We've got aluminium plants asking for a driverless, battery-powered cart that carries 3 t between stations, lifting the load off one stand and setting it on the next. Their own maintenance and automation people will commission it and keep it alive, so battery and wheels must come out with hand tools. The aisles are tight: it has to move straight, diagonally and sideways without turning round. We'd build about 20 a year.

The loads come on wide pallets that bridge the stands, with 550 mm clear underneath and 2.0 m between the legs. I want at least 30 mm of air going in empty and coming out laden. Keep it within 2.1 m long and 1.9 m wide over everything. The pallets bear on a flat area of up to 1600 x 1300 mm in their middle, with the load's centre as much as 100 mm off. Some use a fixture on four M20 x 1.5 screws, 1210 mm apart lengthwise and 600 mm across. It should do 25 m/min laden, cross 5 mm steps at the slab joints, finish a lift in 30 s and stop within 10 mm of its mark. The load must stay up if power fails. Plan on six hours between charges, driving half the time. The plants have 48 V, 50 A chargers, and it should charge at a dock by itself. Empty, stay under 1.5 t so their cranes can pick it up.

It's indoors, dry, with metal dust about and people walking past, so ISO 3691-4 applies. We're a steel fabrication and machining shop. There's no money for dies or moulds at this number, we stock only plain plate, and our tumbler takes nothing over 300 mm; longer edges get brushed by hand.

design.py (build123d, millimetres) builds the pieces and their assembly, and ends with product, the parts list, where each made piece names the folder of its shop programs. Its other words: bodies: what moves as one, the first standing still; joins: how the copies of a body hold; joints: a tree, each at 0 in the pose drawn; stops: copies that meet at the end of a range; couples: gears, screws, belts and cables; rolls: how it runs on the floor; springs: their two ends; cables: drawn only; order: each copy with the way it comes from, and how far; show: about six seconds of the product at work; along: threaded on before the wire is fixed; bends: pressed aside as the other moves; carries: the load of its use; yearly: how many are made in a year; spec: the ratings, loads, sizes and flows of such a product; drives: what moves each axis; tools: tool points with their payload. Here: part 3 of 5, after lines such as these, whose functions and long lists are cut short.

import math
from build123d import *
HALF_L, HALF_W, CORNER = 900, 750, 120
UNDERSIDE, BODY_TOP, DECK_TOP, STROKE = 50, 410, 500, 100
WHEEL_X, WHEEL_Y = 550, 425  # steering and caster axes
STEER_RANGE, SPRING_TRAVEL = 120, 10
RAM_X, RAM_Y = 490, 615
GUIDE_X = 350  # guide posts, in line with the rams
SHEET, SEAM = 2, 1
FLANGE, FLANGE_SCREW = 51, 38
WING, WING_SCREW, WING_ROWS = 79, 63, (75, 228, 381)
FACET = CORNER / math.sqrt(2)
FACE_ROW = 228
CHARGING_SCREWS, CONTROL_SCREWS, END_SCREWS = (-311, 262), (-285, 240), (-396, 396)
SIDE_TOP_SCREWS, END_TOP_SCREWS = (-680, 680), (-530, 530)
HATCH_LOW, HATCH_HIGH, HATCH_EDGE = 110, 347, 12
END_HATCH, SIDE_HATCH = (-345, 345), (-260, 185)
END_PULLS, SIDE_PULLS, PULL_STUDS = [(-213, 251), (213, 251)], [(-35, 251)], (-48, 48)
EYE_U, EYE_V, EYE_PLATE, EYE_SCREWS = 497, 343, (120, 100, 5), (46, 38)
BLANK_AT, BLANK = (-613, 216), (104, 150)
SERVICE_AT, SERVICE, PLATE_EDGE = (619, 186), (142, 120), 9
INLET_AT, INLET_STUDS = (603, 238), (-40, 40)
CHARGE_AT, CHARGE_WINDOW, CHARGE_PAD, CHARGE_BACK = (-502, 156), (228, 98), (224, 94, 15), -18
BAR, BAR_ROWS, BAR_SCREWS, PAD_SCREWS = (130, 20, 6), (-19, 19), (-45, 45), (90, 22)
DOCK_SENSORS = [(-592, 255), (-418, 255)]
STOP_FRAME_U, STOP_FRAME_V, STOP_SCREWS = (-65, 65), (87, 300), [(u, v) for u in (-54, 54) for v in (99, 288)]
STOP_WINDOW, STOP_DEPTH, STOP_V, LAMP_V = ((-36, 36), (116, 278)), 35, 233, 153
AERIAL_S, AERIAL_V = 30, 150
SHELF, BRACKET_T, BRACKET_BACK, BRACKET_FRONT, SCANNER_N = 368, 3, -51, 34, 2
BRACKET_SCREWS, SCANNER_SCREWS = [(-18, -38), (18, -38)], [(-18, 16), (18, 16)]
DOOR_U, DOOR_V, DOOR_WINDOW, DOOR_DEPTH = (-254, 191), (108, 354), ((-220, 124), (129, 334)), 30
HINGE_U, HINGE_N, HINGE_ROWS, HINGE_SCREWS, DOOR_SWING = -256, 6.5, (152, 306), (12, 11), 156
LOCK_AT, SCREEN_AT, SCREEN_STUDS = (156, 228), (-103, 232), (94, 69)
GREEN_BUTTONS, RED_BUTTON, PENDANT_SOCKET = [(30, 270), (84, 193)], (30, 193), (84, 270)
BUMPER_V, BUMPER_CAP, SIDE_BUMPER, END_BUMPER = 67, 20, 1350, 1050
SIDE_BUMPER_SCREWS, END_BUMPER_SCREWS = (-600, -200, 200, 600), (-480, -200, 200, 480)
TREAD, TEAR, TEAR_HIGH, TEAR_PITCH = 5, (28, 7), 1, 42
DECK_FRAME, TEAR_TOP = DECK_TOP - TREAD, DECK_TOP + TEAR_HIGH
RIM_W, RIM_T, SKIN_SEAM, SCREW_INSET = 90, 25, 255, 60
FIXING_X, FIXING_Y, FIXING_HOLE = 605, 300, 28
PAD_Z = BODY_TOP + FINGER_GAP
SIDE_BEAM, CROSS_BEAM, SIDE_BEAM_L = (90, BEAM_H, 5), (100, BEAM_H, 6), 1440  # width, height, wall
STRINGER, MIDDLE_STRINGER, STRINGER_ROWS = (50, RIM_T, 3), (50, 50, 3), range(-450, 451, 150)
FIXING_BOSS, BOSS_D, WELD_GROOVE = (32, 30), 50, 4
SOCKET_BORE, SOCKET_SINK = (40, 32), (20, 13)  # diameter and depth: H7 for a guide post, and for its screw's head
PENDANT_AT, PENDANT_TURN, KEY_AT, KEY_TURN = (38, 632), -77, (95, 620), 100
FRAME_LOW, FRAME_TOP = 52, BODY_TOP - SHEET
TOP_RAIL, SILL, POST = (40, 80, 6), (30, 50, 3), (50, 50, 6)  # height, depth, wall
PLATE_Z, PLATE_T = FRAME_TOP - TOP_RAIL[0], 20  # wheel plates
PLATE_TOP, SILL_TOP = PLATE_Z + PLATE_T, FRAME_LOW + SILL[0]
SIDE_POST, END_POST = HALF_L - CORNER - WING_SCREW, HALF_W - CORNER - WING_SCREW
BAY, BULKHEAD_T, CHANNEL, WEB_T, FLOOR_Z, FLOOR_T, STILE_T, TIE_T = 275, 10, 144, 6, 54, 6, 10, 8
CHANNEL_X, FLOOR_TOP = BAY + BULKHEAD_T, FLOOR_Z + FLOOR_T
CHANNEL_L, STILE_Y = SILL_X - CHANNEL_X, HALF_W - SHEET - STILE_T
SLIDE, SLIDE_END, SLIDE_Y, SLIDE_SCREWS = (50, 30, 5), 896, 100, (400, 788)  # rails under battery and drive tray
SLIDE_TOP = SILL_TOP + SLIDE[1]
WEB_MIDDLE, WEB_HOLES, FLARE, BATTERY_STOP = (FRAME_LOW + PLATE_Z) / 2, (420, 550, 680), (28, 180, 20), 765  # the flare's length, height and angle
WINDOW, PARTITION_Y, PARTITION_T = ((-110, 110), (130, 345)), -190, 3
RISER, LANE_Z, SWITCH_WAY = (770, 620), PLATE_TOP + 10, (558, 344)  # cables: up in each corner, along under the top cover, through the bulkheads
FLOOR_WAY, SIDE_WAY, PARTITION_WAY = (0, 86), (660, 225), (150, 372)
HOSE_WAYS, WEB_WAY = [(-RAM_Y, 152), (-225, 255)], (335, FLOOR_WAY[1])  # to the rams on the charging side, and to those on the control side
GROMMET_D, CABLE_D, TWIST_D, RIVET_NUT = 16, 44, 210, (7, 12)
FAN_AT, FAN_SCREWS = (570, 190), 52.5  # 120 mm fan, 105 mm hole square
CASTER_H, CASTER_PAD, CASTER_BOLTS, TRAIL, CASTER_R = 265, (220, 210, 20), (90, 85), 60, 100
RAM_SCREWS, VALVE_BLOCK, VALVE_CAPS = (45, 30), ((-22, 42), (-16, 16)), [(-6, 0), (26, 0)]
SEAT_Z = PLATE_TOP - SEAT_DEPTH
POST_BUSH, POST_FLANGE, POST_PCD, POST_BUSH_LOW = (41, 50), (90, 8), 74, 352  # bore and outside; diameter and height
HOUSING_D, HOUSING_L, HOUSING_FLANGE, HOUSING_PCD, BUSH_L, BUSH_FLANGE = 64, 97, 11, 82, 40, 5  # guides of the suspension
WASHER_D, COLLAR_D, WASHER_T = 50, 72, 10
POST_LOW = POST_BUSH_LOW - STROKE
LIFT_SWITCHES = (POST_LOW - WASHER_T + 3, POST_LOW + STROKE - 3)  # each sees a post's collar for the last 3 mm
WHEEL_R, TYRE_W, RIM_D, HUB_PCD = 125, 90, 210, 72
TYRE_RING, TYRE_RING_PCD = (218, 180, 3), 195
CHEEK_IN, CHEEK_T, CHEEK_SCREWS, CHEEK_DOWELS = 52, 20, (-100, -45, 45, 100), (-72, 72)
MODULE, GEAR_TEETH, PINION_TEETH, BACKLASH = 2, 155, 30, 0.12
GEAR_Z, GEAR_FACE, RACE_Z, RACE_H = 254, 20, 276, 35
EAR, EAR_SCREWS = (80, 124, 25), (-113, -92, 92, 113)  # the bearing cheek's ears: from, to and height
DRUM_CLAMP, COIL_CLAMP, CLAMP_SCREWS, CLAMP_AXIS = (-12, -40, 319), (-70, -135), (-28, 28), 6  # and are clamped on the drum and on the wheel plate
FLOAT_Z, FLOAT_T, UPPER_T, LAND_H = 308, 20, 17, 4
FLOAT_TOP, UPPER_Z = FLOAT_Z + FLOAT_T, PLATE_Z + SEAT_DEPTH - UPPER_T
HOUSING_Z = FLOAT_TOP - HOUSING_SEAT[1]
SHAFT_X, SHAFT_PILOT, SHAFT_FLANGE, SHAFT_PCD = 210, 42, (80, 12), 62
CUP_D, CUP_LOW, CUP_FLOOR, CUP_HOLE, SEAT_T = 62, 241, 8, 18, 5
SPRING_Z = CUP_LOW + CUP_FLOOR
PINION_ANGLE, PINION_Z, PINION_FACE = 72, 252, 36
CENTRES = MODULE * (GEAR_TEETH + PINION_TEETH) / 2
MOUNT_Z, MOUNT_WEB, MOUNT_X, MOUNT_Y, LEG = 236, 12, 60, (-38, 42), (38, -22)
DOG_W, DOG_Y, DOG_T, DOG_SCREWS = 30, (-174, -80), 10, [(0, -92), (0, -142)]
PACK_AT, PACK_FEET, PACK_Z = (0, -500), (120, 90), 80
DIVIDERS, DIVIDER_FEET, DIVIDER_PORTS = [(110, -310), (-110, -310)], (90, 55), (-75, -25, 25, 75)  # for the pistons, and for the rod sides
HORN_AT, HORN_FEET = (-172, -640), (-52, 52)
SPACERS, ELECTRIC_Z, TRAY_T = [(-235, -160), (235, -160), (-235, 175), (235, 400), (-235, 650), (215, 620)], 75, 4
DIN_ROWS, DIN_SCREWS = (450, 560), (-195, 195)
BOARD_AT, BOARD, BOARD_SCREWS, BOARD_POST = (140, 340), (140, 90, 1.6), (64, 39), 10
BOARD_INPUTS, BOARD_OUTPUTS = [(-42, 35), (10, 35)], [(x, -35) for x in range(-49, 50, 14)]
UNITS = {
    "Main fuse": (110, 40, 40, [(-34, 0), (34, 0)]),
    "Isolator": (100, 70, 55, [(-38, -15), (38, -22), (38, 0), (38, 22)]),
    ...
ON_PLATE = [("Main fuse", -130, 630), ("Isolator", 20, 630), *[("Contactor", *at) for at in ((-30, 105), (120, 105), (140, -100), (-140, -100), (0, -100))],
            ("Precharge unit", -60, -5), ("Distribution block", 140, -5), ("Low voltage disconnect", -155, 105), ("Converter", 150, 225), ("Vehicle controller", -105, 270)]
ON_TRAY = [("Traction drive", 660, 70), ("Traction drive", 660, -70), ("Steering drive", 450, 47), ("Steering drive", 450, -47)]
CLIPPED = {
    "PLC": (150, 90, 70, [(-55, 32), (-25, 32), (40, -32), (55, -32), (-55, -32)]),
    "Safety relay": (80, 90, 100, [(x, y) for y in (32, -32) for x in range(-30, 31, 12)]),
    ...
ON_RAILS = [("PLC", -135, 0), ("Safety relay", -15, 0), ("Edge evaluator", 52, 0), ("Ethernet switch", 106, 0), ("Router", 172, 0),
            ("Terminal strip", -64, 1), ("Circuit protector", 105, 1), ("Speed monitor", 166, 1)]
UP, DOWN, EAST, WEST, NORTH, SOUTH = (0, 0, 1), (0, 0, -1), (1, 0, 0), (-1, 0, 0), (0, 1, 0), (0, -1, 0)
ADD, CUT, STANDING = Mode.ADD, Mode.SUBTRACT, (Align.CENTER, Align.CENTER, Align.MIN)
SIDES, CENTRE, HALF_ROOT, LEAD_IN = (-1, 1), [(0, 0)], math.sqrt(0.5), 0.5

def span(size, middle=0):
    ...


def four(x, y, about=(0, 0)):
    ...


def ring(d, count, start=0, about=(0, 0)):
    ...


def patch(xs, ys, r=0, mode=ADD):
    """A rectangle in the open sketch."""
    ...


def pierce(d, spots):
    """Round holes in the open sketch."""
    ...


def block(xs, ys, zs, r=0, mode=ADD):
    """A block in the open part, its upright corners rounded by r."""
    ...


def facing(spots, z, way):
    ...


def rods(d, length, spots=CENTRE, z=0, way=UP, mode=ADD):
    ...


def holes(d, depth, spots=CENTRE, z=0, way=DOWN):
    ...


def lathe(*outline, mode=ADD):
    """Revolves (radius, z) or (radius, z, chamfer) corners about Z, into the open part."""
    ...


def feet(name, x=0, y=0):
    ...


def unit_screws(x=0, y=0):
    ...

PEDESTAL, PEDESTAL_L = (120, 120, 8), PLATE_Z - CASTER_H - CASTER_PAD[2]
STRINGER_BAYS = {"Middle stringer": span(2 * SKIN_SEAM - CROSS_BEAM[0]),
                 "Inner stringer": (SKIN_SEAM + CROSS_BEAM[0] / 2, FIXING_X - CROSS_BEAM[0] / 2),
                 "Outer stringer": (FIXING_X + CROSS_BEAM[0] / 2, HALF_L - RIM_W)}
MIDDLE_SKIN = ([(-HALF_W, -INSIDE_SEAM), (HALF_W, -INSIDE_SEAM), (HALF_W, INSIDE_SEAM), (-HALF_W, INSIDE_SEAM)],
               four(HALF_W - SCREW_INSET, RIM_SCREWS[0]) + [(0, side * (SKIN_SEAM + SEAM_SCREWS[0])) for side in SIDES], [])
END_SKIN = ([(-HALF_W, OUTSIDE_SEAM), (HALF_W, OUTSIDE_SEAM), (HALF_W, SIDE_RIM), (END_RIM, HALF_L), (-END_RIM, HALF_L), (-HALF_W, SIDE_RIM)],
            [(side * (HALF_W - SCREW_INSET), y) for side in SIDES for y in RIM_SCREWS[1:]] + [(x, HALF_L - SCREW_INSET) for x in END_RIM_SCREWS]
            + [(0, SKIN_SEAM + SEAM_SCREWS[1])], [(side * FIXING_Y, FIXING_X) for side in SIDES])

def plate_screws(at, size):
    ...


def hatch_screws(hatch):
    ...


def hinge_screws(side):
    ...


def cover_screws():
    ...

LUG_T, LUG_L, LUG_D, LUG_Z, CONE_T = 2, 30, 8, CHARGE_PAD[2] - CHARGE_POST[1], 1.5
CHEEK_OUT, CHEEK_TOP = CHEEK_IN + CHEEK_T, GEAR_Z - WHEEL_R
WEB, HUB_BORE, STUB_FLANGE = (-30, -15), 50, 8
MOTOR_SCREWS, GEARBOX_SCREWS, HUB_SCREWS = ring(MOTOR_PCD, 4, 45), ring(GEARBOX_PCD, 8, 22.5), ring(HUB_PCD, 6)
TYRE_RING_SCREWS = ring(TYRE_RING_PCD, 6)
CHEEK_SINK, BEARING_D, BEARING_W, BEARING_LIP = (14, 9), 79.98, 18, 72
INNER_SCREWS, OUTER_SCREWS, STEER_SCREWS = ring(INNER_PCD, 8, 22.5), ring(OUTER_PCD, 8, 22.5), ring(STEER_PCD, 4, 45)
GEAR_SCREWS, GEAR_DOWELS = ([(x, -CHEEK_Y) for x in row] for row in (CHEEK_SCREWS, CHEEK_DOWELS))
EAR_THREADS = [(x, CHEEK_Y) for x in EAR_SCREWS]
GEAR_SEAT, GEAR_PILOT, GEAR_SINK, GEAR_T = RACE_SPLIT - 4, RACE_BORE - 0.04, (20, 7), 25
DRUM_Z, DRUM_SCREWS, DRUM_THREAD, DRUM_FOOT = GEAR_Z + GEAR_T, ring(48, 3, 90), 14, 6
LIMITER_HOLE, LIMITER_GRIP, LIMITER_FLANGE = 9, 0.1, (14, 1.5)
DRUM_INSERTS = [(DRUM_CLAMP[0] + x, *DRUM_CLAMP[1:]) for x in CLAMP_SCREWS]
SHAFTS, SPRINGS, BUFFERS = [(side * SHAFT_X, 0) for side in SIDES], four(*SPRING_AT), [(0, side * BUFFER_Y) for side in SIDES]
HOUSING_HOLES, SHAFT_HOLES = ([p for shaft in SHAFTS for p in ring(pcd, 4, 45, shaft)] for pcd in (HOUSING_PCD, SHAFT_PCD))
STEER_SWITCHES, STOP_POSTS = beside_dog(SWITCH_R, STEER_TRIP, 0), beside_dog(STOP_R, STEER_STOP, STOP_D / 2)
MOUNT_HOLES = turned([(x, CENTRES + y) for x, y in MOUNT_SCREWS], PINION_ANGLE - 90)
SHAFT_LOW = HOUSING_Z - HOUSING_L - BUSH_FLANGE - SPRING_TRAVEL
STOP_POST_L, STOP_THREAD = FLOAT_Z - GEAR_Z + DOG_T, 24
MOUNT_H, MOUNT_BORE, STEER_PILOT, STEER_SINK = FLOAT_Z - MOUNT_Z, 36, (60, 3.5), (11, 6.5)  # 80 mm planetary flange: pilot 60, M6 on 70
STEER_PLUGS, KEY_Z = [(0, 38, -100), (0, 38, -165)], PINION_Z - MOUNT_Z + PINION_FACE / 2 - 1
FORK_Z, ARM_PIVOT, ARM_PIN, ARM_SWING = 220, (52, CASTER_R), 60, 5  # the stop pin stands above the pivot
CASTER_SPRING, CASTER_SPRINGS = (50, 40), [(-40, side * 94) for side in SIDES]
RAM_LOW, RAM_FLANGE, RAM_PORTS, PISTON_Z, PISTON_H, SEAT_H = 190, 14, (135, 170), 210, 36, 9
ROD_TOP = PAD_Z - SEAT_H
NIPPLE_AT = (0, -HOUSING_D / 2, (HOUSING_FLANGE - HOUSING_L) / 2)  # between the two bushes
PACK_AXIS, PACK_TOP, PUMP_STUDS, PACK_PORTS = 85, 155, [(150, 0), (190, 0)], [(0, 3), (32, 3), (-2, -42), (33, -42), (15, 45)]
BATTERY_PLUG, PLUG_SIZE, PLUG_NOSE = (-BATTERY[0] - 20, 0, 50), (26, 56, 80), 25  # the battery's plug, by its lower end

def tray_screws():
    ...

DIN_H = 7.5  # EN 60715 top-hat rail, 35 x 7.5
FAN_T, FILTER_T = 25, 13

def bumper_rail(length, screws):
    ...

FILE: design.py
def make_end_bumper_rail():
    return bumper_rail(END_BUMPER, END_BUMPER_SCREWS)


def bumper_nose(high, proud):
    with BuildSketch(Plane.YZ) as section:
        patch(span(high), (0, proud))
        fillet(section.vertices().group_by(Axis.Y)[-1], high / 2 - 1)
    return section.sketch


def bumper(length):
    """A hollow contact strip that snaps over its rail."""
    with BuildPart() as part:
        extrude(bumper_nose(30, 47), length / 2, both=True)
        for high, zs in ((19.4, (0, 3)), (21.2, (3, 6)), (12, (6, 10))):
            block(span(length), span(high), zs, mode=CUT)
        rods(20, length, [(-length / 2, 0, 31)], way=EAST, mode=CUT)
    return part.part


def make_side_bumper():
    return bumper(SIDE_BUMPER)


def make_end_bumper():
    return bumper(END_BUMPER)


def make_bumper_cap():
    with BuildPart() as part:
        extrude(bumper_nose(32, 48), BUMPER_CAP / 2, both=True)
    return part.part


# The pendant lies along X from its cable end
def make_pendant():
    """Two shells with a seam between them; the head rises by a ramp."""
    with BuildPart() as part:
        block((0, 300), span(60), (0, 52), 18)
        chamfer(part.edges().group_by(Axis.Z)[-1] + part.edges().group_by(Axis.Z)[0], 8)
        block((-1, 301), span(62), (25, 26), mode=CUT)
        block((1, 299), span(58), (25, 26), 17)
        with BuildSketch(Plane.XZ):
            Polygon((8, 40), (53, 40), (53, 52), (44, 60), (8, 60), align=None)
        extrude(amount=22, both=True)
        block((16, 38), span(32), (59.5, 60), 2, CUT)
        with Locations((150, 0, 9)), GridLocations(70, 0, 4, 1):
            Box(26, 66, 15, align=STANDING)
        block((90, 284), span(32), (45, 60), 4, CUT)
        rods(34, 16, [(0, 0, 27)], way=WEST)
        rods(8, 46, [(-8, -23, 27)], way=NORTH)
        block((-8, 10), span(8), (40, 66), 2)
    return part.part


def make_pendant_keys():
    with BuildPart() as part:
        block((91, 283), span(30), (45, 48), 4)
        with Locations((187, 0, 48)), GridLocations(27, 0, 7, 1):
            Box(22, 24, 6, align=STANDING)
    return part.part


def make_pendant_stop():
    with BuildPart() as part:
        lathe((0, 0), (10, 0), (10, 6), (16, 6), (16, 20, 2), (0, 20))
    return part.part


def make_pendant_boot():
    with BuildPart() as part:
        lathe((0, 0), (15, 0), (15, 25), (13, 27), (7, 118), (0, 118))
        for z in range(62, 111, 12):
            r = 14 - z / 15
            lathe((r, z), (16, z), (16, z + 2), (r, z + 2), mode=CUT)
    return part.part


COIL_R, COIL_PITCH, COIL_PATH = 13, 7, [(-58, 729), (-24, 650), (-6, 570), (-28, 495), (-72, 444), (-118, 432), (-150, 452)]


def make_pendant_coil():
    # The close-wound part of the lead, its turns drawn as rings
    with BuildPart() as part:
        with BuildLine():
            path = Spline(*[(x - COIL_PATH[0][0], y - COIL_PATH[0][1], COIL_R) for x, y in COIL_PATH])
        turns = int(path.length / COIL_PITCH)
        marks = [path @ (k / turns) for k in range(turns + 1)]
        with Locations(*[Plane(p, z_dir=path % (k / turns)) for k, p in enumerate(marks)]):
            Cylinder(COIL_R, 4)
        with Locations(*[Plane((a + b) / 2, z_dir=b - a) for a, b in zip(marks, marks[1:])]):
            Cylinder(COIL_R - 3, COIL_PITCH - 1.5)
    return part.part


PLUG_FLATS = 22


def make_pendant_plug():
    with BuildPart() as part:
        lathe((0, 0), (6, 0), (6, 8), (9.5, 8), (9.5, 48), (8, 48), (8, 56), (0, 56))
        for z in (8, 36):
            hexagon(PLUG_FLATS, z, 12)
    return part.part


def make_door_key():
    """It lies along X from the middle of its ring."""
    with BuildPart() as part:
        with BuildSketch():
            Circle(15)
            pierce(26, CENTRE)
            with Locations((13, 0)):
                Circle(7)
            patch((13, 34), span(6))
        extrude(amount=2)
        rods(9, 14, [(31, 0, 4.5)], way=EAST)
        holes(6, 8, [(45, 0, 4.5)], way=WEST)
    return part.part


# ================================================================ standard fasteners
def socket(flats, depth, z):
    with BuildSketch(Plane.XY.offset(z)) as key:
        RegularPolygon(flats / 2, 6, major_radius=False)
    extrude(key.sketch, -depth, mode=CUT)


def hexagon(flats, z, high, spots=CENTRE):
    with BuildSketch(Plane.XY.offset(z)) as head, Locations(*spots):
        RegularPolygon(flats / 2, 6, major_radius=False)
    extrude(head.sketch, high)


def make_cap_screw(size, length):
    head, key = {3: (5.5, 2.5), 4: (7, 3), 5: (8.5, 4), 6: (10, 5), 8: (13, 6), 10: (16, 8), 12: (18, 10)}[size]
    with BuildPart() as part:
        lathe((0, -length), (size / 2, -length, 0.4), (size / 2, 0), (head / 2, 0), (head / 2, size, size / 12), (0, size))
        socket(key, 0.55 * size, size)
    return part.part


def make_countersunk_screw(size, length):
    with BuildPart() as part:
        lathe((0, -length), (size / 2, -length, 0.4), (size / 2, -0.62 * size), (1.12 * size, 0), (0, 0))
        socket({4: 2.5, 6: 4, 12: 8}[size], 0.4 * size, 0)
    return part.part


def make_button_screw(size, length):
    head, key = {5: (9.5, 3), 6: (10.5, 4), 8: (14, 5)}[size]
    with BuildPart() as part:
        lathe((0, -length), (size / 2, -length, 0.4), (size / 2, 0), (head / 2, 0), (head / 2, 0.08 * size), (0.42 * head, 0.3 * size), (0.26 * head, 0.55 * size), (0, 0.55 * size))
        socket(key, 0.3 * size, 0.55 * size)
    return part.part


def make_hexagon_bolt(size, length):
    with BuildPart() as part:
        rods(size, length, way=DOWN)
        hexagon(1.5 * size, 0, 0.625 * size)
    return part.part


def make_nut(size, flats, high):
    with BuildPart() as part:
        hexagon(flats, 0, high)
        holes(size, high, way=UP)
    return part.part


def make_rivet_nut():
    # Drawn without its flush head and the bulge that setting raises
    with BuildPart() as part:
        lathe((2.5, -RIVET_NUT[1]), (RIVET_NUT[0] / 2 + 0.01, -RIVET_NUT[1], 0.4), (RIVET_NUT[0] / 2 + 0.01, 0), (2.5, 0))
    return part.part


def make_dowel():
    with BuildPart() as part:
        lathe((0, 0), (4.005, 0, 0.8), (4.005, 24, 0.8), (0, 24))
    return part.part


# ================================================================ fitting up: where each copy goes, and in what order
# Every screw of the drive units, casters, rams and guides goes in with medium-strength thread locker.
places, bodies, joins, order, stops, bends = {}, {"frame": []}, [], [], [], []
CART, CROSSWISE = Location(), Rot(Z=90)


def wall(angle, out):
    return Rot(Z=angle) * Location(Plane((0, -out, 0), x_dir=EAST, z_dir=SOUTH))


CHARGING, CONTROL, FRONT, REAR = wall(0, HALF_W), wall(180, HALF_W), wall(90, HALF_L), wall(270, HALF_L)
QUARTERS = {(1, -1): 45, (1, 1): 135, (-1, 1): 225, (-1, -1): 315}
CORNERS = {(i, j): Pos(i * (HALF_L - CORNER / 2), j * (HALF_W - CORNER / 2)) * wall(angle, 0) for (i, j), angle in QUARTERS.items()}
ENDS, PARTITION = {"front": CART, "rear": Rot(Z=180)}, wall(0, -PARTITION_Y)


def spot(frame, *p):
    return tuple(round(v, 4) for v in (frame * Pos(*p)).position)


def aim(frame, way):
    return [round(a - b, 5) for a, b in zip(spot(frame, *way), spot(frame, 0, 0, 0))]


def put(piece, *where, body="frame"):
    have = places.setdefault(piece, [])
    names = [f"{piece}-{len(have) + k + 1}" for k in range(len(where))]
    have += where
    bodies.setdefault(body, []).extend(names)
    return names


def step(steps, names, frame=CART, way=UP, travel=100):
    steps.append({"put": names, "from": aim(frame, way), "travel": travel})
    return names


def fit(steps, piece, frame, way=UP, travel=100, at=CART, body="frame"):
    """One copy at frame * at, which comes from a way in that frame."""
    return step(steps, put(piece, frame * at, body=body), frame, way, travel)[0]

def several(steps, piece, frame, spots, z=0, way=UP, travel=40, body="frame"):
    """Copies whose Z points the way that they come from."""
    return step(steps, put(piece, *[frame * Location(p) for p in facing(spots, z, way)], body=body), frame, way, travel)


def screw(steps, piece, frame, spots, z=0, way=UP, body="frame", travel=None):
    return several(steps, piece, frame, spots, z, way, travel or int(piece.rpartition("x")[2]) + 15, body)


def group(steps, name, inner, frame=CART, way=UP, travel=100):
    steps.append({"group": name, "steps": inner})
    step(steps, ["@" + name], frame, way, travel)


def join(how, one, *others):
    joins.extend([one, other, how] for other in others)


def weld_chassis():
    """MAG fillet welds throughout. The seats of all four rams and post bushes, and those of the drive units, are then cut in one set-up."""
    floor = fit(order, "Bay floor", Pos(0, 0, FLOOR_Z))
    bulkheads, plates, webs, end_sills, posts, rail_ends = {}, {}, {}, {}, {}, []
    for end, i in (("front", 1), ("rear", -1)):
        half = ENDS[end]
        bulkheads[i] = fit(order, "Bulkhead", CART, (i, 0, 0), at=wall(90, BAY if i > 0 else -CHANNEL_X))
        middle = half * Pos(CHANNEL_X + CHANNEL_L / 2, 0)
        channel = fit(order, "Channel floor", middle, EAST, at=Pos(0, 0, FLOOR_Z))
        slides = [fit(order, "Slide rail", half, at=Pos((CHANNEL_X + SLIDE_END) / 2, side * SLIDE_Y, SILL_TOP + SLIDE[1] / 2)) for side in SIDES]
        webs[i] = [fit(order, "Channel web", half, (0, side, 0), at=Pos(0, side * CHANNEL, WEB_MIDDLE) * Rot(X=-90 * side)) for side in SIDES]
        end_sills[i] = fit(order, "End sill", half * FRONT, at=Pos(0, FRAME_LOW + SILL[0] / 2, -SHEET - SILL[1] / 2))
        join("weld", bulkheads[i], floor, channel, *webs[i], *slides)
        join("weld", channel, *webs[i], end_sills[i])
        join("weld", end_sills[i], *webs[i], *slides)
        foot, steps = half * Pos(WHEEL_X, -WHEEL_Y, CASTER_H), []
        plates[i] = fit(steps, "Wheel plate", half * Pos(WHEEL_X, 0, PLATE_Z))
        pedestal = fit(steps, "Caster pedestal", foot, DOWN, at=Pos(0, 0, CASTER_PAD[2] + PEDESTAL_L / 2) * Rot(Y=90))
        join("weld", pedestal, plates[i], fit(steps, "Caster pad", foot, DOWN))
        group(order, f"{end} wheel plate", steps, travel=200)
        join("weld", plates[i], bulkheads[i], *webs[i])
    partition = fit(order, "Partition", CART, travel=380, at=PARTITION)
    join("weld", partition, floor, *bulkheads.values())
    side_sills = {j: fit(order, "Side sill", face, at=Pos(0, FRAME_LOW + SILL[0] / 2, -SHEET - SILL[1] / 2)) for face, j in ((CHARGING, -1), (CONTROL, 1))}
    for name in side_sills.values():
        join("weld", name, floor, *bulkheads.values())
    bracket = fit(order, "Charging bracket", CHARGING, at=Pos(0, 0, CHARGE_BACK - FLOOR_T))
    join("weld", bracket, side_sills[-1])
    end_stiles = [(END_HATCH[0] + HATCH_EDGE, -1), (END_HATCH[1] - HATCH_EDGE, 1)]
    for face, kind, post_u, below, holds, stiles in (
            (CHARGING, "Side", SIDE_POST, side_sills[-1], [*plates.values(), *bulkheads.values()], [(SIDE_HATCH[0] + HATCH_EDGE, -1), (SIDE_HATCH[1] - HATCH_EDGE, 1)]),
            (CONTROL, "Side", SIDE_POST, side_sills[1], [*plates.values(), *bulkheads.values()], []),
            (FRONT, "End", END_POST, end_sills[1], [plates[1]], end_stiles), (REAR, "End", END_POST, end_sills[-1], [plates[-1]], end_stiles)):
        uprights = []
        for side in SIDES:
            at = Pos(side * post_u, (PLATE_Z + FRAME_LOW) / 2, -SHEET - POST[1] / 2)
            uprights.append(fit(order, "Corner post", face, at=at * CROSSWISE))
            x, y, _ = (face * at).position
            posts.setdefault((round(x / abs(x)), round(y / abs(y))), []).append(uprights[-1])
        uprights += [fit(order, "Hatch stile", face, at=Pos(u, 0, -SHEET - STILE_T / 2) * Rot(Y=90 - 90 * side)) for u, side in stiles]
        if not stiles:
            uprights += [fit(order, piece, face, at=Pos(u, 0, -SHEET - STILE_T / 2)) for piece, u in zip(("Door stile", "Lock stile"), CONTROL_SCREWS)]
        rail = fit(order, f"{kind} rail", face, at=Pos(0, PLATE_Z + TOP_RAIL[0] / 2, -SHEET - TOP_RAIL[1] / 2))
        join("weld", below, *uprights)
        join("weld", rail, *uprights, *holds)
        if kind == "Side":
            for side, stile in zip(SIDES, uprights[2:]):
                join("weld", bulkheads[side if stiles else -side], stile)
            join("weld", rail, *[fit(order, "Eye boss", face, at=Pos(side * EYE_U, EYE_V, -SHEET)) for side in SIDES])
        rail_ends.extend((rail, face * Pos(side * (post_u + POST[0] / 2), PLATE_Z + TOP_RAIL[0] / 2, -SHEET - TOP_RAIL[1] / 2) * Rot(Y=90 * side) * CROSSWISE) for side in SIDES)
    for quarter, corner in CORNERS.items():
        for v in (FRAME_LOW + TIE_T, SHELF):
            join("weld", fit(order, "Corner tie", corner, at=Pos(0, v) * Rot(X=90)), *posts[quarter])
    for rail, rail_end in rail_ends:
        join("press", rail, fit(order, "Rail plug", rail_end, travel=16))
    for i, half in zip((1, -1), ENDS.values()):
        join("press", plates[i], *several(order, "Cable grommet", half, [(RISER[0], side * RISER[1]) for side in SIDES], PLATE_TOP, travel=15))
        join("press", plates[i], fit(order, "Steering grommet", half * Pos(WHEEL_X, WHEEL_Y, PLATE_TOP), travel=15))
        sides = [(side * SIDE_WAY[0], SIDE_WAY[1]) for side in SIDES]
        for piece, ways in (("Cable grommet", [FLOOR_WAY, *HOSE_WAYS, (i * SWITCH_WAY[0], SWITCH_WAY[1])] + sides * (i < 0)),
                            ("Blind grommet", [(-i * SWITCH_WAY[0], SWITCH_WAY[1])] + sides * (i > 0))):
            join("press", bulkheads[i], *several(order, piece, CART, [(i * BAY, *way) for way in ways], way=(-i, 0, 0), travel=15))
        for side, web in zip(SIDES, webs[i]):
            join("press", web, *several(order, "Cable grommet", half, [(WEB_WAY[0], side * (CHANNEL + WEB_T), WEB_WAY[1])], way=(0, side, 0), travel=15))
    join("press", partition, *several(order, "Cable grommet", PARTITION, [(side * PARTITION_WAY[0], PARTITION_WAY[1]) for side in SIDES], travel=15))
    for face, below, spots in ((CHARGING, side_sills[-1], SIDE_BUMPER_SCREWS), (CONTROL, side_sills[1], SIDE_BUMPER_SCREWS),
                               (FRONT, end_sills[1], END_BUMPER_SCREWS), (REAR, end_sills[-1], END_BUMPER_SCREWS)):
        join("crimp", below, *several(order, "Rivet nut", face, [(u, BUMPER_V) for u in spots], -SHEET))  # upset with a pulling tool


def build_guide(bush, at, body):
    """A housing with its two bushes, and grease packed between them. Returns the steps, and the upper and lower bush."""
    steps = []
    housing = fit(steps, "Guide housing", at, body=body)
    upper = fit(steps, bush, at * Pos(0, 0, HOUSING_FLANGE), body=body)
    lower = fit(steps, bush, at * Pos(0, 0, -HOUSING_L) * Rot(X=180), body=body)
    join("press", housing, upper, lower)
    return steps, upper, lower


def build_drive_unit(end):
    unit = ENDS[end] * Pos(WHEEL_X, WHEEL_Y)
    axle = unit * Pos(0, 0, WHEEL_R) * wall(0, 0)
    wheel, carrier, slider = f"{end} wheel", f"{end} carrier", f"{end} slider"
    steps, tyred, housed, geared, drum, floating, steering, upper = [], [], [], [], [], [], [], []
    step(steps, put("Hub gearbox", axle, body=carrier) + put("Hub gearbox flange", axle, body=wheel) + put("Hub gearbox sun", axle, body=f"{end} rotor"), axle)
    rim = fit(tyred, "Wheel rim", axle, body=wheel)
    join("press", rim, step(tyred, put("Tyre band", axle, body=wheel) + put("Tyre", axle, body=wheel), axle, UP, 120)[0])
    fit(tyred, "Tyre ring", axle, at=Pos(0, 0, TYRE_W / 2), body=wheel)
    screw(tyred, "Button screw M5x10", axle, TYRE_RING_SCREWS, TYRE_W / 2 + TYRE_RING[2], UP, wheel)
    group(steps, wheel, tyred, axle, DOWN, 120)
    stub = fit(steps, "Stub axle", axle, DOWN, body=wheel)
    screw(steps, "Cap screw M10x40", axle, HUB_SCREWS, WEB[0] - STUB_FLANGE, DOWN, wheel)
    cheeks = [fit(steps, "Motor cheek", axle, at=Pos(0, 0, CHEEK_IN), body=carrier)]
    screw(steps, "Cap screw M8x25", axle, GEARBOX_SCREWS, CHEEK_OUT - CHEEK_SINK[1], UP, carrier)
    motor = [name for piece in ("Traction motor", "Traction brake", "Traction encoder") for name in put(piece, axle, body=carrier)]
    step(steps, motor + put("Traction rotor", axle, body=f"{end} rotor"), axle)
    screw(steps, "Cap screw M8x25", axle, MOTOR_SCREWS, CHEEK_OUT + 12, UP, carrier)
    seat = axle * Pos(0, 0, -CHEEK_IN - BEARING_W)
    cheeks.append(fit(housed, "Bearing cheek", axle, at=Pos(0, 0, -CHEEK_OUT), body=carrier))
    inner, outer = step(housed, put("Wheel bearing inner", seat, body=wheel) + put("Wheel bearing outer", seat, body=carrier), axle)
    join("press", cheeks[1], outer)  # by its outer ring, flush with the cheek, which lies on the anvil
    group(steps, f"{end} bearing cheek", housed, axle, DOWN)
    join("press", stub, inner)  # drawn on by a spindle in the axle's thread and a sleeve on the inner ring, so that neither balls nor gearbox take the force
    several(steps, "End washer", axle, CENTRE, -CHEEK_IN - BEARING_W, DOWN, body=wheel)
    screw(steps, "Countersunk screw M12x25", axle, CENTRE, -CHEEK_IN - BEARING_W - WASHER_T, DOWN, wheel)
    join("press", cheeks[0], *several(steps, "Dowel", unit, GEAR_DOWELS, GEAR_Z - 12, body=carrier))
    fit(geared, "Steering gear", unit * Pos(0, 0, GEAR_Z), body=carrier)
    fit(geared, "Steering dog", unit * Pos(0, 0, GEAR_Z - DOG_T), DOWN, body=carrier)
    screw(geared, "Cap screw M8x25", unit, DOG_SCREWS, GEAR_Z - DOG_T, DOWN, carrier)
    group(steps, f"{end} gear", geared)
    screw(steps, "Cap screw M12x25", unit, GEAR_SCREWS, GEAR_Z + GEAR_SINK[1], UP, carrier)
    screw(steps, "Cap screw M10x40", unit, EAR_THREADS, GEAR_Z - EAR[2], DOWN, carrier)
    race = unit * Pos(0, 0, RACE_Z)
    step(steps, put("Slewing inner ring", race, body=carrier) + put("Slewing outer ring", race, body=slider))
    screw(steps, "Cap screw M10x40", unit, INNER_SCREWS, RACE_Z + RACE_H - 11, UP, carrier)
    bowl = fit(drum, "Cable drum", unit, body=carrier)
    join("press", bowl, *several(drum, "Threaded insert", unit, DRUM_INSERTS, way=SOUTH, travel=15, body=carrier))  # set hot
    join("press", bowl, *several(drum, "Compression limiter", unit, DRUM_SCREWS, DRUM_Z + DRUM_FOOT, travel=100, body=carrier))
    group(steps, f"{end} drum", drum)
    screw(steps, "Cap screw M6x16", unit, DRUM_SCREWS, DRUM_Z + DRUM_FOOT + LIMITER_FLANGE[1], UP, carrier, 120)
    clamp = unit * Pos(*DRUM_CLAMP) * wall(0, 0)
    fit(steps, "Cable clamp", clamp, travel=130, body=carrier)
    screw(steps, "Cap screw M4x12", clamp, [(x, 0) for x in CLAMP_SCREWS], 4, UP, carrier, 130)

    plate = fit(floating, "Floating plate", unit * Pos(0, 0, FLOAT_Z), body=slider)
    join("press", plate, *several(floating, "Spring cup", unit, SPRINGS, FLOAT_TOP, travel=120, body=slider))
    several(floating, "Steering switch", unit, STEER_SWITCHES, GEAR_Z + 1, travel=100, body=slider)
    several(floating, "Steering switch nut", unit, STEER_SWITCHES, FLOAT_TOP, body=slider)
    buffers = several(floating, "Suspension buffer", unit, BUFFERS, FLOAT_TOP, body=slider)
    step(floating, put("Steering stop", *[unit * Pos(*p, FLOAT_Z - STOP_POST_L) for p in STOP_POSTS], body=slider), way=DOWN)
    screw(floating, "Cap screw M12x40", unit, STOP_POSTS, FLOAT_TOP, UP, slider)
    for bush, shaft_at in zip(("Floating bush", "Guide bush"), SHAFTS):
        guide, upper_bush, lower_bush = build_guide(bush, unit * Pos(*shaft_at, HOUSING_Z), slider)
        group(floating, "guide with " + upper_bush, guide, travel=120)
    screw(floating, "Button screw M8x25", unit, HOUSING_HOLES, HOUSING_Z + HOUSING_FLANGE, UP, slider)
    several(floating, "Grease nipple", unit * Pos(0, 0, HOUSING_Z), [Vector(NIPPLE_AT) + p for p in SHAFTS], way=SOUTH, travel=12, body=slider)
    group(steps, slider, floating, travel=150)
    screw(steps, "Cap screw M10x40", unit, OUTER_SCREWS, FLOAT_TOP, UP, slider)

    mount = unit * Rot(Z=PINION_ANGLE - 90) * Pos(0, CENTRES, MOUNT_Z)
    past_tooth = PINION_ANGLE % (360 / GEAR_TEETH)
    shaft = mount * Rot(Z=270 + 180 / PINION_TEETH + past_tooth * GEAR_TEETH / PINION_TEETH)
    pinion, on_pinion = f"{end} pinion", PINION_Z - MOUNT_Z
    gearmotor = [name for piece in ("Steering gearbox", "Steering motor", "Steering encoder") for name in put(piece, mount, body=slider)]
    step(steering, gearmotor + put("Steering shaft", shaft, body=pinion) + put("Steering rotor", mount, body=f"{end} steering rotor"))
    fit(steering, "Steering mount", mount, body=slider)
    screw(steering, "Cap screw M6x16", mount, STEER_SCREWS, MOUNT_WEB - STEER_SINK[1], UP, slider)
    fit(steering, "Pinion key", shaft, EAST, 20, Pos(0, 0, KEY_Z), pinion)
    fit(steering, "Steering pinion", shaft, at=Pos(0, 0, on_pinion), body=pinion)
    fit(steering, "Pinion washer", shaft, at=Pos(0, 0, on_pinion + PINION_FACE), body=pinion)
    screw(steering, "Cap screw M6x16", shaft, CENTRE, on_pinion + PINION_FACE + BRACKET_T, UP, pinion)
    group(steps, f"{end} steering", steering, mount, NORTH, 150)
    screw(steps, "Cap screw M10x90", unit, MOUNT_HOLES, MOUNT_Z, DOWN, slider)

    several(steps, "Suspension spring", unit, SPRINGS, SPRING_Z, travel=120)
    several(steps, "Spring washer", unit, SPRINGS, UPPER_Z - SEAT_T)
    upper_plate = fit(upper, "Upper plate", unit * Pos(0, 0, UPPER_Z))
    step(upper, put("Suspension shaft", *[unit * Pos(*p, SHAFT_LOW) for p in SHAFTS]), travel=170)
    screw(upper, "Cap screw M10x25", unit, SHAFT_HOLES, UPPER_Z + UPPER_T + SHAFT_FLANGE[1])
    group(steps, f"{end} upper plate", upper, travel=160)
    several(steps, "Spring rod", unit, SPRINGS, UPPER_Z - SEAT_T, DOWN, 160)
    washers = several(steps, "End washer", unit, SHAFTS, SHAFT_LOW, DOWN)
    screw(steps, "Countersunk screw M12x25", unit, SHAFTS, SHAFT_LOW - WASHER_T, DOWN)
    group(order, f"{end} drive unit", steps, way=DOWN, travel=400)
    screw(order, "Cap screw M12x35", unit, unit_screws(), PLATE_TOP)
    clamp = unit * Pos(*COIL_CLAMP, PLATE_TOP)
    fit(order, "Cable clamp", clamp)
    screw(order, "Cap screw M4x16", clamp, [(x, 0) for x in CLAMP_SCREWS], 4)
    bends.extend([buffer, f"Wheel plate-{len(places['Upper plate'])}"] for buffer in buffers)
    stops.extend({"joint": f"{end} suspension", "at": at, "between": pair}
                 for at, pair in ((SPRING_TRAVEL, [upper_bush, upper_plate]), (-SPRING_TRAVEL, [lower_bush, washers[-1]])))


def fit_caster(end):
    caster = ENDS[end] * Pos(WHEEL_X, -WHEEL_Y)
    trailing = Pos(caster.position)
    wheels = [trailing * Pos(-TRAIL, side * 30, CASTER_R) * wall(0, 0) for side in SIDES]
    rolling = [name for piece in ("Caster wheel", "Caster tread") for name in put(piece, *wheels, body=f"{end} caster wheel")]
    fork, arm = put("Caster fork", trailing, body=f"{end} caster") + put("Caster arm", trailing, body=f"{end} caster arm")
    cushions = put("Caster spring", *[trailing * Pos(*p, FORK_Z - CASTER_SPRING[1]) for p in CASTER_SPRINGS], body=f"{end} caster")
    step(order, [*put("Caster plate", caster), fork, arm, *cushions, *rolling], way=DOWN, travel=300)
    bends.extend([cushion, arm] for cushion in cushions)
    stops.extend({"joint": f"{end} caster swing", "at": at, "between": [arm, fork]} for at in (0, ARM_SWING))
    screw(order, "Hexagon bolt M12x30", caster, four(*CASTER_BOLTS), CASTER_H - 12, DOWN)


def fit_hydraulics():
    for (x, y), (ram, _) in zip(four(GUIDE_X, RAM_Y), four(RAM_X, RAM_Y)):
        cylinder, rod = step(order, put("Lift cylinder", Pos(ram, y) * Rot(Z=180 * (ram < 0))) + put("Lift rod", Pos(ram, y), body="deck"), travel=320)
        screw(order, "Cap screw M10x30", CART, four(*RAM_SCREWS, (ram, y)), SEAT_Z + RAM_FLANGE)
        bush = fit(order, "Post bush", Pos(x, y, SEAT_Z))
        screw(order, "Button screw M8x25", CART, ring(POST_PCD, 4, 45, (x, y)), SEAT_Z + POST_FLANGE[1])
    stops.append({"joint": "lift", "at": 0, "between": [rod, cylinder]})
    stops.append({"joint": "lift", "at": STROKE, "between": [f"Post collar-{len(places['Post bush'])}", bush]})
    switches = [(GUIDE_X - COLLAR_D / 2 - 2, -RAM_Y, z) for z in LIFT_SWITCHES]
    several(order, "Proximity switch", CART, switches, way=WEST, travel=60)
    several(order, "Switch nut", CART, [(BAY, *p[1:]) for p in switches], way=WEST, travel=50)
    several(order, "Rubber mount", CART, four(*PACK_FEET, PACK_AT), FLOOR_TOP)
    step(order, [name for piece in ("Pump manifold", "Pump motor", "Oil tank") for name in put(piece, Pos(*PACK_AT, PACK_Z))], travel=360)
    screw(order, "Cap screw M6x12", CART, four(*PACK_FEET, PACK_AT), PACK_Z + 5)
    for at in DIVIDERS:
        fit(order, "Flow divider", Pos(*at, FLOOR_TOP), travel=360)
        screw(order, "Cap screw M6x12", CART, four(*DIVIDER_FEET, at), FLOOR_TOP + 6)


terminals = {}


def fit_units(steps, units, z):
    for name, x, y in units:
        copy = fit(steps, name, Pos(x, y, z))
        terminals[copy] = [(x + i, y + j, z + UNITS[name][2] + 8) for i, j in UNITS[name][3]]
        screw(steps, "Cap screw M4x8", CART, feet(name, x, y), z + 3)


FANS = {1: wall(270, -BAY) * Pos(-FAN_AT[0], FAN_AT[1]), -1: wall(90, -BAY) * Pos(*FAN_AT)}


def fit_electrics():
    several(order, "Plate spacer", CART, SPACERS, FLOOR_TOP)
    steps, z = [], ELECTRIC_Z + TRAY_T
    fit(steps, "Electrical plate", Pos(0, 0, ELECTRIC_Z))
    fit_units(steps, ON_PLATE, z)
    rails = [fit(steps, "Top hat rail", Pos(0, y, z)) for y in DIN_ROWS]
    screw(steps, "Cap screw M4x8", CART, [(x, y) for x in DIN_SCREWS for y in DIN_ROWS], z + 1)
    for name, x, row in ON_RAILS:
        copy = fit(steps, name, Pos(x, DIN_ROWS[row], z + DIN_H))
        terminals[copy] = [(x + i, DIN_ROWS[row] + j, z + DIN_H + CLIPPED[name][2]) for i, j in CLIPPED[name][3]]
        join("snap", copy, rails[row])
    several(steps, "Board spacer", CART, four(*BOARD_SCREWS, BOARD_AT), z)
    board = fit(steps, "Output board", Pos(*BOARD_AT, z + BOARD_POST))
    terminals[board] = [(BOARD_AT[0] + x, BOARD_AT[1] + y, z + BOARD_POST + BOARD[2] + 7.5) for x, y in BOARD_INPUTS + BOARD_OUTPUTS]
    screw(steps, "Cap screw M3x6", CART, four(*BOARD_SCREWS, BOARD_AT), z + BOARD_POST + BOARD[2])
    group(order, "switchgear", steps, travel=360)
    screw(order, "Cap screw M6x12", CART, SPACERS, z)
    tray = []
    fit(tray, "Drive tray", Pos(0, 0, SLIDE_TOP))
    fit_units(tray, ON_TRAY, SLIDE_TOP + TRAY_T)
    group(order, "drives", tray, way=EAST, travel=600)
    screw(order, "Cap screw M6x10", CART, tray_screws(), SLIDE_TOP + TRAY_T, travel=320)
    home = Pos(-CHANNEL_X, 0, SLIDE_TOP)
    battery = fit(order, "Battery", home, WEST, 650)
    screw(order, "Cap screw M6x10", CART, [(-SLIDE_SCREWS[1], side * SLIDE_Y) for side in SIDES], SLIDE_TOP + 4, travel=320)
    for side in SIDES:
        screw(order, "Cap screw M8x16", CART, [(-BATTERY_STOP, side * (CHANNEL + WEB_T), WEB_MIDDLE)], way=(0, side, 0))
    join("press", battery, fit(order, "Battery plug", home * Pos(BATTERY_PLUG), DOWN, PLUG_NOSE + 5))
    for fan in FANS.values():
        fit(order, "Fan filter", fan, travel=30)
        fit(order, "Fan", fan * Pos(0, 0, FILTER_T), travel=40)
        fit(order, "Fan guard", fan * Pos(0, 0, FILTER_T + FAN_T), travel=20)
        screw(order, "Cap screw M4x50", fan, four(FAN_SCREWS, FAN_SCREWS), FILTER_T + FAN_T + 2)
    fit(order, "Sounder", Pos(*HORN_AT, FLOOR_TOP), travel=360)
    screw(order, "Cap screw M6x10", Pos(*HORN_AT), [(x, 0) for x in HORN_FEET], FLOOR_TOP + 3, travel=360)


def fit_charging_plate():
    pad, steps = CHARGING * Pos(*CHARGE_AT, CHARGE_BACK), []
    fit(steps, "Charging insulator", pad)
    step(steps, put("Charging bar", *[pad * Pos(0, v, CHARGE_PAD[2]) for v in BAR_ROWS]), pad)
    screw(steps, "Countersunk screw M6x20", pad, [(u, v) for u in BAR_SCREWS for v in BAR_ROWS], CHARGE_PAD[2] + BAR[2])
    posts = [(0, v) for v in BAR_ROWS]
    several(steps, "Charging post", pad, posts, CHARGE_PAD[2], DOWN)
    screw(steps, "Countersunk screw M6x16", pad, posts, CHARGE_PAD[2] + BAR[2])
    step(steps, put("Cable lug", *[pad * Pos(*p, LUG_Z) * Rot(X=180) for p in posts]), pad, DOWN, 20)
    several(steps, "Conical washer", pad, posts, LUG_Z - LUG_T, DOWN)
    screw(steps, "Cap screw M6x16", pad, posts, LUG_Z - LUG_T - CONE_T, DOWN)
    group(order, "charging plate", steps, pad)
    screw(order, "Cap screw M4x16", pad, four(*PAD_SCREWS), -FLOOR_T, DOWN, travel=60)
    several(order, "Docking sensor", CHARGING, DOCK_SENSORS, -4, travel=80)
    several(order, "Sensor nut", CHARGING, DOCK_SENSORS, CHARGE_BACK)


def fit_operator(steps, piece, frame, at, z, under=None, body="frame"):
    """A 22 mm button, lamp or socket on a sheet whose face is at z."""
    if under:
        fit(steps, under, frame * Pos(*at, z), body=body)
    fit(steps, piece, frame * Pos(*at, z), body=body)
    several(steps, "Ring nut", frame, [at], z - SHEET, DOWN, 50, body)


def fit_door(wall_steps):
    steps, back = [], SHEET - DOOR_DEPTH
    join("weld", fit(steps, "Door frame", CONTROL, body="door"), fit(steps, "Door tray", CONTROL, DOWN, body="door"))  # TIG
    screen = CONTROL * Pos(*SCREEN_AT, back)
    step(steps, put("Screen", screen, body="door") + put("Screen glass", screen, body="door"), CONTROL)
    several(steps, "Nut M4", screen, four(*SCREEN_STUDS), -SHEET, DOWN, body="door")
    for piece, at in [("Green button", at) for at in GREEN_BUTTONS] + [("Red button", RED_BUTTON)]:
        fit_operator(steps, piece, CONTROL, at, back, "Legend plate", "door")
    fit_operator(steps, "Pendant socket", CONTROL, PENDANT_SOCKET, back, body="door")
    lock = CONTROL * Pos(*LOCK_AT, SHEET)
    step(steps, put("Lock housing", lock, body="door") + put("Lock plug", lock, body="lock"), CONTROL)
    fit(steps, "Lock nut", lock * Pos(0, 0, -SHEET), DOWN, body="door")
    for v in HINGE_ROWS:
        hinge = CONTROL * Pos(HINGE_U, v, HINGE_N)
        step(steps, put("Hinge wall leaf", hinge) + put("Hinge door leaf", hinge, body="door"), CONTROL)
    screw(steps, "Countersunk screw M4x10", CONTROL, hinge_screws(1), SHEET + 3, UP, "door")
    several(steps, "Nut M4", CONTROL, hinge_screws(1), 0, DOWN, body="door")
    group(wall_steps, "door", steps, CONTROL, travel=120)
    screw(wall_steps, "Countersunk screw M4x10", CONTROL, hinge_screws(-1), 3)
    several(wall_steps, "Nut M4", CONTROL, hinge_screws(-1), -SHEET, DOWN)
    fit(wall_steps, "Lock tongue", lock, DOWN, 80, body="lock")
    screw(wall_steps, "Cap screw M4x8", lock, CENTRE, -16.2, DOWN, "lock")


PLATES = {"Charging panel": ("Service plate", SERVICE_AT, SERVICE), "Control panel": ("Blanking plate", BLANK_AT, BLANK)}


def fit_wall(face, piece, top_screws, face_screws, kind, length, bumper_screws):
    steps = []
    sheet = fit(steps, piece, face)
    if piece in PLATES:
        join("weld", sheet, *several(steps, "Weld nut", face, plate_screws(*PLATES[piece][1:]), -SHEET, DOWN))  # projection welds
    if piece == "Control panel":
        inlet = face * Pos(*INLET_AT)
        step(steps, put("Charging inlet", inlet) + put("Charging inlet cap", inlet), face)
        several(steps, "Nut M4", inlet, [(u, 0) for u in INLET_STUDS], -SHEET, DOWN)
        fit_door(steps)
    if piece in PLATES:
        group(order, piece.lower(), steps, face, travel=150)
        cover_plate, at, size = PLATES[piece]
        fit(order, cover_plate, face * Pos(*at))
        screw(order, "Button screw M5x10", face, plate_screws(at, size), SHEET)
    else:
        order.extend(steps)
    screw(order, "Cap screw M6x10", face, [(u, BODY_TOP, -FLANGE_SCREW) for u in top_screws + face_screws], way=NORTH)
    screw(order, "Cap screw M5x10", face, [(u, FACE_ROW) for u in face_screws])
    strip = face * Pos(0, BUMPER_V)
    rail = fit(order, f"{kind} bumper rail", strip)
    screw(order, "Button screw M5x20", strip, [(u, 0) for u in bumper_screws], 6)
    join("press", rail, fit(order, "Bumper grommet", strip))
    rubber = put(f"{kind} bumper", strip)
    caps = put("Bumper cap", *[strip * Pos(side * (length + BUMPER_CAP) / 2, 0) for side in SIDES])
    step(order, rubber + caps, face)
    join("snap", rubber[0], rail)
    if kind == "Side":
        for side, twist in zip(SIDES, (-35, -40) if piece == "Charging panel" else (-15, 25)):
            eye = face * Pos(side * EYE_U, EYE_V)
            fit(order, "Eye plate", eye)
            screw(order, "Button screw M6x16", eye, four(*EYE_SCREWS), EYE_PLATE[2])
            fit(order, "Lifting eye", eye, at=Pos(0, 0, EYE_PLATE[2]) * Rot(Z=-twist))


def fit_corner(quarter):
    corner, drives = CORNERS[quarter], quarter[0] == quarter[1]
    head, cover, box = [], [], []
    bracket = fit(head, "Narrow scanner bracket" if drives else "Wide scanner bracket", corner)
    join("weld", bracket, *several(head, "Weld nut", corner, [(u, SHELF + BRACKET_T, n) for u, n in BRACKET_SCREWS], way=NORTH, travel=20))  # projection welds
    join("snap", fit(head, "Scanner grommet", corner, travel=120, at=Pos(0, LANE_Z, BRACKET_BACK)), bracket)
    fit(head, "Navigation scanner" if drives else "Safety scanner", corner, at=Pos(0, SHELF + BRACKET_T, SCANNER_N) * Rot(X=-90))
    screw(head, "Countersunk screw M4x10", corner, [(u, SHELF, n) for u, n in SCANNER_SCREWS], way=SOUTH)
    group(order, f"scanner at {QUARTERS[quarter]}", head, corner, NORTH)
    screw(order, "Cap screw M5x16", corner, [(u, SHELF - TIE_T, n) for u, n in BRACKET_SCREWS], way=SOUTH)
    shell = fit(cover, "Corner cover" if drives else "Aerial corner cover", corner)
    join("weld", shell, *several(cover, "Weld nut", corner, STOP_SCREWS, -SHEET, DOWN))  # projection welds
    wings = {side: corner * Pos(side * FACET, 0) * Rot(Y=45 * side) for side in SIDES}
    if not drives:
        fit(cover, "Aerial", wings[-1] * Pos(-AERIAL_S, AERIAL_V))
        several(cover, "Nut M6", wings[-1], [(-AERIAL_S, AERIAL_V)], -SHEET, DOWN)
    group(order, f"cover at {QUARTERS[quarter]}", cover, corner)
    for side, wing in wings.items():
        screw(order, "Cap screw M6x10", wing, [(side * WING_SCREW, v) for v in WING_ROWS])
        screw(order, "Cap screw M6x10", wing, [(side * WING_SCREW, BODY_TOP, -FLANGE_SCREW)], way=NORTH)
    join("weld", fit(box, "Stop frame", corner), fit(box, "Stop tray", corner, DOWN))  # TIG
    fit_operator(box, "Stop button", corner, (0, STOP_V), SHEET - STOP_DEPTH, "Stop collar")
    fit_operator(box, "Signal lamp", corner, (0, LAMP_V), SHEET - STOP_DEPTH)
    group(order, f"stop at {QUARTERS[quarter]}", box, corner, travel=120)
    screw(order, "Cap screw M5x10", corner, STOP_SCREWS, SHEET)


def fit_hatch(face, piece, hatch, pulls):
    steps = []
    cover = fit(steps, piece, face)
    step(steps, put("Hatch pull", *[face * Pos(*at) for at in pulls]), face)
    several(steps, "Nut M4", face, [(u + stud, v) for u, v in pulls for stud in PULL_STUDS], -SHEET, DOWN)
    group(order, cover + " with pulls", steps, face)
    screw(order, "Button screw M5x10", face, hatch_screws(hatch))

def fit_deck():
    """MAG welded in a jig, then lowered into the guides and on the rods."""
    steps, top = [], Pos(0, 0, DECK_FRAME)
    cross = {}
    for piece, x in (("Fixing beam", -FIXING_X), ("Seam beam", -SKIN_SEAM), ("Seam beam", SKIN_SEAM), ("Fixing beam", FIXING_X)):
        cross[x] = put(piece, top * Pos(x, 0, -CROSS_BEAM[1] / 2) * CROSSWISE, body="deck")[0]

    def bay(piece, side, section=STRINGER):
        names = put(piece, *[top * Pos(side * sum(STRINGER_BAYS[piece]) / 2, y, -section[1] / 2) for y in STRINGER_ROWS], body="deck")
        return step(steps, names)

    step(steps, [cross[-SKIN_SEAM]])
    middle, outer = bay("Middle stringer", 1, MIDDLE_STRINGER), {}
    step(steps, [cross[SKIN_SEAM]], way=EAST)
    for side in SIDES:
        inner = bay("Inner stringer", side)
        step(steps, [cross[side * FIXING_X]], way=(side, 0, 0))
        outer[side] = bay("Outer stringer", side)
        join("weld", cross[side * SKIN_SEAM], *middle, *inner)
        join("weld", cross[side * FIXING_X], *inner, *outer[side])
    for x, y in four(FIXING_X, FIXING_Y):
        join("weld", cross[x], fit(steps, "Fixing boss", top, at=Pos(x, y, -FIXING_BOSS[1] / 2) * Rot(Y=90), body="deck"))
    rim, under, beam_ends = {}, top * Pos(0, 0, -RIM_T), []
    for side in SIDES:
        beam = fit(steps, "Side beam", top, (0, side, 0), at=Pos(0, side * RAM_Y, -SIDE_BEAM[1] / 2), body="deck")
        pads = [fit(steps, piece, Pos(i * x, side * RAM_Y, PAD_Z), body="deck") for piece, x in (("Lift pad", RAM_X), ("Post socket", GUIDE_X)) for i in SIDES]
        rim[0, side] = fit(steps, "Side rim", under * Pos(0, side * HALF_W) * Rot(Z=90 + 90 * side), SOUTH, body="deck")
        rim[side, 0] = fit(steps, "End rim", under * Pos(side * HALF_L, 0) * Rot(Z=90 * side), SOUTH, body="deck")
        join("weld", beam, *cross.values(), *pads, rim[0, side])
        beam_ends += [(beam, top * Pos(i * SIDE_BEAM_L / 2, side * RAM_Y, -SIDE_BEAM[1] / 2) * Rot(Y=90 * i) * CROSSWISE) for i in SIDES]
        join("weld", rim[side, 0], *outer[side])
    for (i, j), angle in QUARTERS.items():
        at = under * Pos(CORNERS[i, j].position) * Rot(Z=angle)
        join("weld", fit(steps, "Corner rim", at, SOUTH, body="deck"), rim[i, 0], rim[0, j])
    for beam, beam_end in beam_ends:
        join("press", beam, fit(steps, "Beam plug", beam_end, travel=16, body="deck"))
    step(steps, put("Guide post", *[Pos(*p, POST_LOW) for p in four(GUIDE_X, RAM_Y)], body="deck"), way=DOWN)
    screw(steps, "Cap screw M12x35", CART, four(GUIDE_X, RAM_Y), DECK_FRAME - SOCKET_SINK[1], UP, "deck")
    several(order, "Spherical washer", CART, four(RAM_X, RAM_Y), ROD_TOP, body="deck")
    group(order, "deck frame", steps, travel=300)
    several(order, "Rod screw", CART, four(RAM_X, RAM_Y), ROD_TOP, travel=100, body="deck")
    several(order, "Post collar", CART, four(GUIDE_X, RAM_Y), POST_LOW, DOWN, 150, "deck")
    screw(order, "Countersunk screw M12x25", CART, four(GUIDE_X, RAM_Y), POST_LOW - WASHER_T, DOWN, "deck")
    for piece, skin, angle in (("Middle tread plate", MIDDLE_SKIN, 90), ("End tread plate", END_SKIN, -90), ("End tread plate", END_SKIN, 90)):
        fit(order, piece, top * Rot(Z=angle), body="deck")
        screw(order, "Countersunk screw M6x16", top * Rot(Z=angle), skin[1], TREAD, UP, "deck")
    several(order, "Deck plug", top, four(FIXING_X, FIXING_Y), body="deck")


PENDANT = Pos(*PENDANT_AT, TEAR_TOP) * Rot(Z=PENDANT_TURN)
PLUG = Pos(-199, 599, TEAR_TOP + PLUG_FLATS / 2) * Rot(Z=45) * Rot(Y=90) * Rot(Z=90)


def lay_pendant():
    parts = put("Pendant", PENDANT, body="deck") + put("Pendant keys", PENDANT, body="deck") + put("Pendant stop", PENDANT * Pos(70, 0, 52), body="deck")
    step(order, parts + put("Pendant boot", PENDANT * Pos(-16, 0, 27) * Rot(Y=-90), body="deck"))
    coil = fit(order, "Pendant coil", Pos(*COIL_PATH[0], TEAR_TOP), body="deck")
    key = fit(order, "Door key", Pos(*KEY_AT, TEAR_TOP) * Rot(Z=KEY_TURN), body="deck")
    for lying in (parts[0], coil, key, fit(order, "Pendant plug", CART, at=PLUG, body="deck")):
        join("rests", lying, "Middle tread plate-1")


weld_chassis()
fit_charging_plate()
for cart_end in ENDS:
    build_drive_unit(cart_end)
    fit_caster(cart_end)
fit_hydraulics()
fit_electrics()
fit_wall(CHARGING, "Charging panel", SIDE_TOP_SCREWS, CHARGING_SCREWS, "Side", SIDE_BUMPER, SIDE_BUMPER_SCREWS)
fit_wall(CONTROL, "Control panel", SIDE_TOP_SCREWS, CONTROL_SCREWS, "Side", SIDE_BUMPER, SIDE_BUMPER_SCREWS)
for end_wall in (FRONT, REAR):
    fit_wall(end_wall, "End panel", END_TOP_SCREWS, END_SCREWS, "End", END_BUMPER, END_BUMPER_SCREWS)
    fit_hatch(end_wall, "End hatch", END_HATCH, END_PULLS)
fit_hatch(CHARGING, "Side hatch", SIDE_HATCH, SIDE_PULLS)
for cart_quarter in QUARTERS:
    fit_corner(cart_quarter)
for cart_half in ENDS.values():
    fit(order, "Top cover", cart_half * Pos(0, 0, FRAME_TOP))
fit(order, "Bay lid", Pos(0, 0, FRAME_TOP))
screw(order, "Cap screw M6x10", CART, cover_screws(), BODY_TOP)
fit_deck()
lay_pendant()

# ================================================================ cables and hoses
# They are tied into looms every 200 mm; the ties and the crimped ends are left out
cables = []
RED, BLACK, ORANGE, GREEN, GREY, VIOLET, YELLOW = (f"{colour} rubber" for colour in ("red", "black", "orange", "green", "grey", "#6a3d9a", "yellow"))
HOSE_D, HOSE_BEND = 8, 45
RISER_N = (RISER[0] - HALF_L + RISER[1] - HALF_W + CORNER) * HALF_ROOT
# The leads of a traction motor: size, colour, height over the drum's floor, and radius where they leave it
MOTOR_LEADS = [(5, GREY, 32.5, 55.5), (7, GREEN, 26, 62), (7, ORANGE, 18.5, 69.5), (7, ORANGE, 11, 77), (7, ORANGE, 3.5, 84.5)]
SPIRAL, SPIRAL_LIFT = range(57, 82, 3), 20  # its radius at each quarter turn, and how far its last turn rises
partition_ways = {side: ring(22, 6, 0, (side * PARTITION_WAY[0], PARTITION_WAY[1])) + [(side * PARTITION_WAY[0], PARTITION_WAY[1])] for side in SIDES}


def lead(d, finish, *route):
    """A cable round the corners of a route, in bends of 3.2 d. A body's name or a bend's radius in the route holds for the corners that follow."""
    body, bend, corners = "frame", 3.2 * d, []
    for item in route:
        if isinstance(item, str):
            body = item
        elif isinstance(item, (int, float)):
            bend = item
        else:
            corners.append((body, Vector(item), bend))
    ways = [(b[1] - a[1]).normalized() for a, b in zip(corners, corners[1:])]
    through = [(*corners[0][:2], ways[0])]
    for (body, p, bend), before, after in zip(corners[1:], ways, ways[1:]):
        reach = bend * math.tan(math.radians(before.get_angle(after)) / 2)
        through += [(body, p - before * reach, before), (body, p + after * reach, after)] if reach > 0.05 else [(body, p, after)]
    through.append((*corners[-1][:2], ways[-1]))
    cables.append({"d": d, "finish": finish, "through": [[body, [round(v, 2) for v in p], [round(v, 4) for v in way]] for body, p, way in through]})


def down_to(terminal, z):
    return (*terminal[:2], z), terminal


def link(d, finish, a, b, z):
    lead(d, finish, *down_to(a, z)[::-1], *down_to(b, z))


def strip_way(i, j):
    """The next free way of the terminal strip for what comes from that quarter of the cart."""
    free = [p for p in terminals["Terminal strip-1"] if (p[1] - DIN_ROWS[1]) * j > 0]
    terminals["Terminal strip-1"].remove(way := max(free, key=lambda p: i * p[0]))
    return way


def past_partition(side, start, end):
    """From a place among the hydraulics straight up, through the next free way of a grommet, and down to a terminal."""
    x, z = partition_ways[side].pop()
    return start, (*start[:2], z), (x, PARTITION_Y - 30, z), (x, PARTITION_Y + 25, z), *down_to(end, z)


def on_pack(spots):
    return [(PACK_AT[0] + x, PACK_AT[1] + y, PACK_Z + PACK_TOP) for x, y in spots]
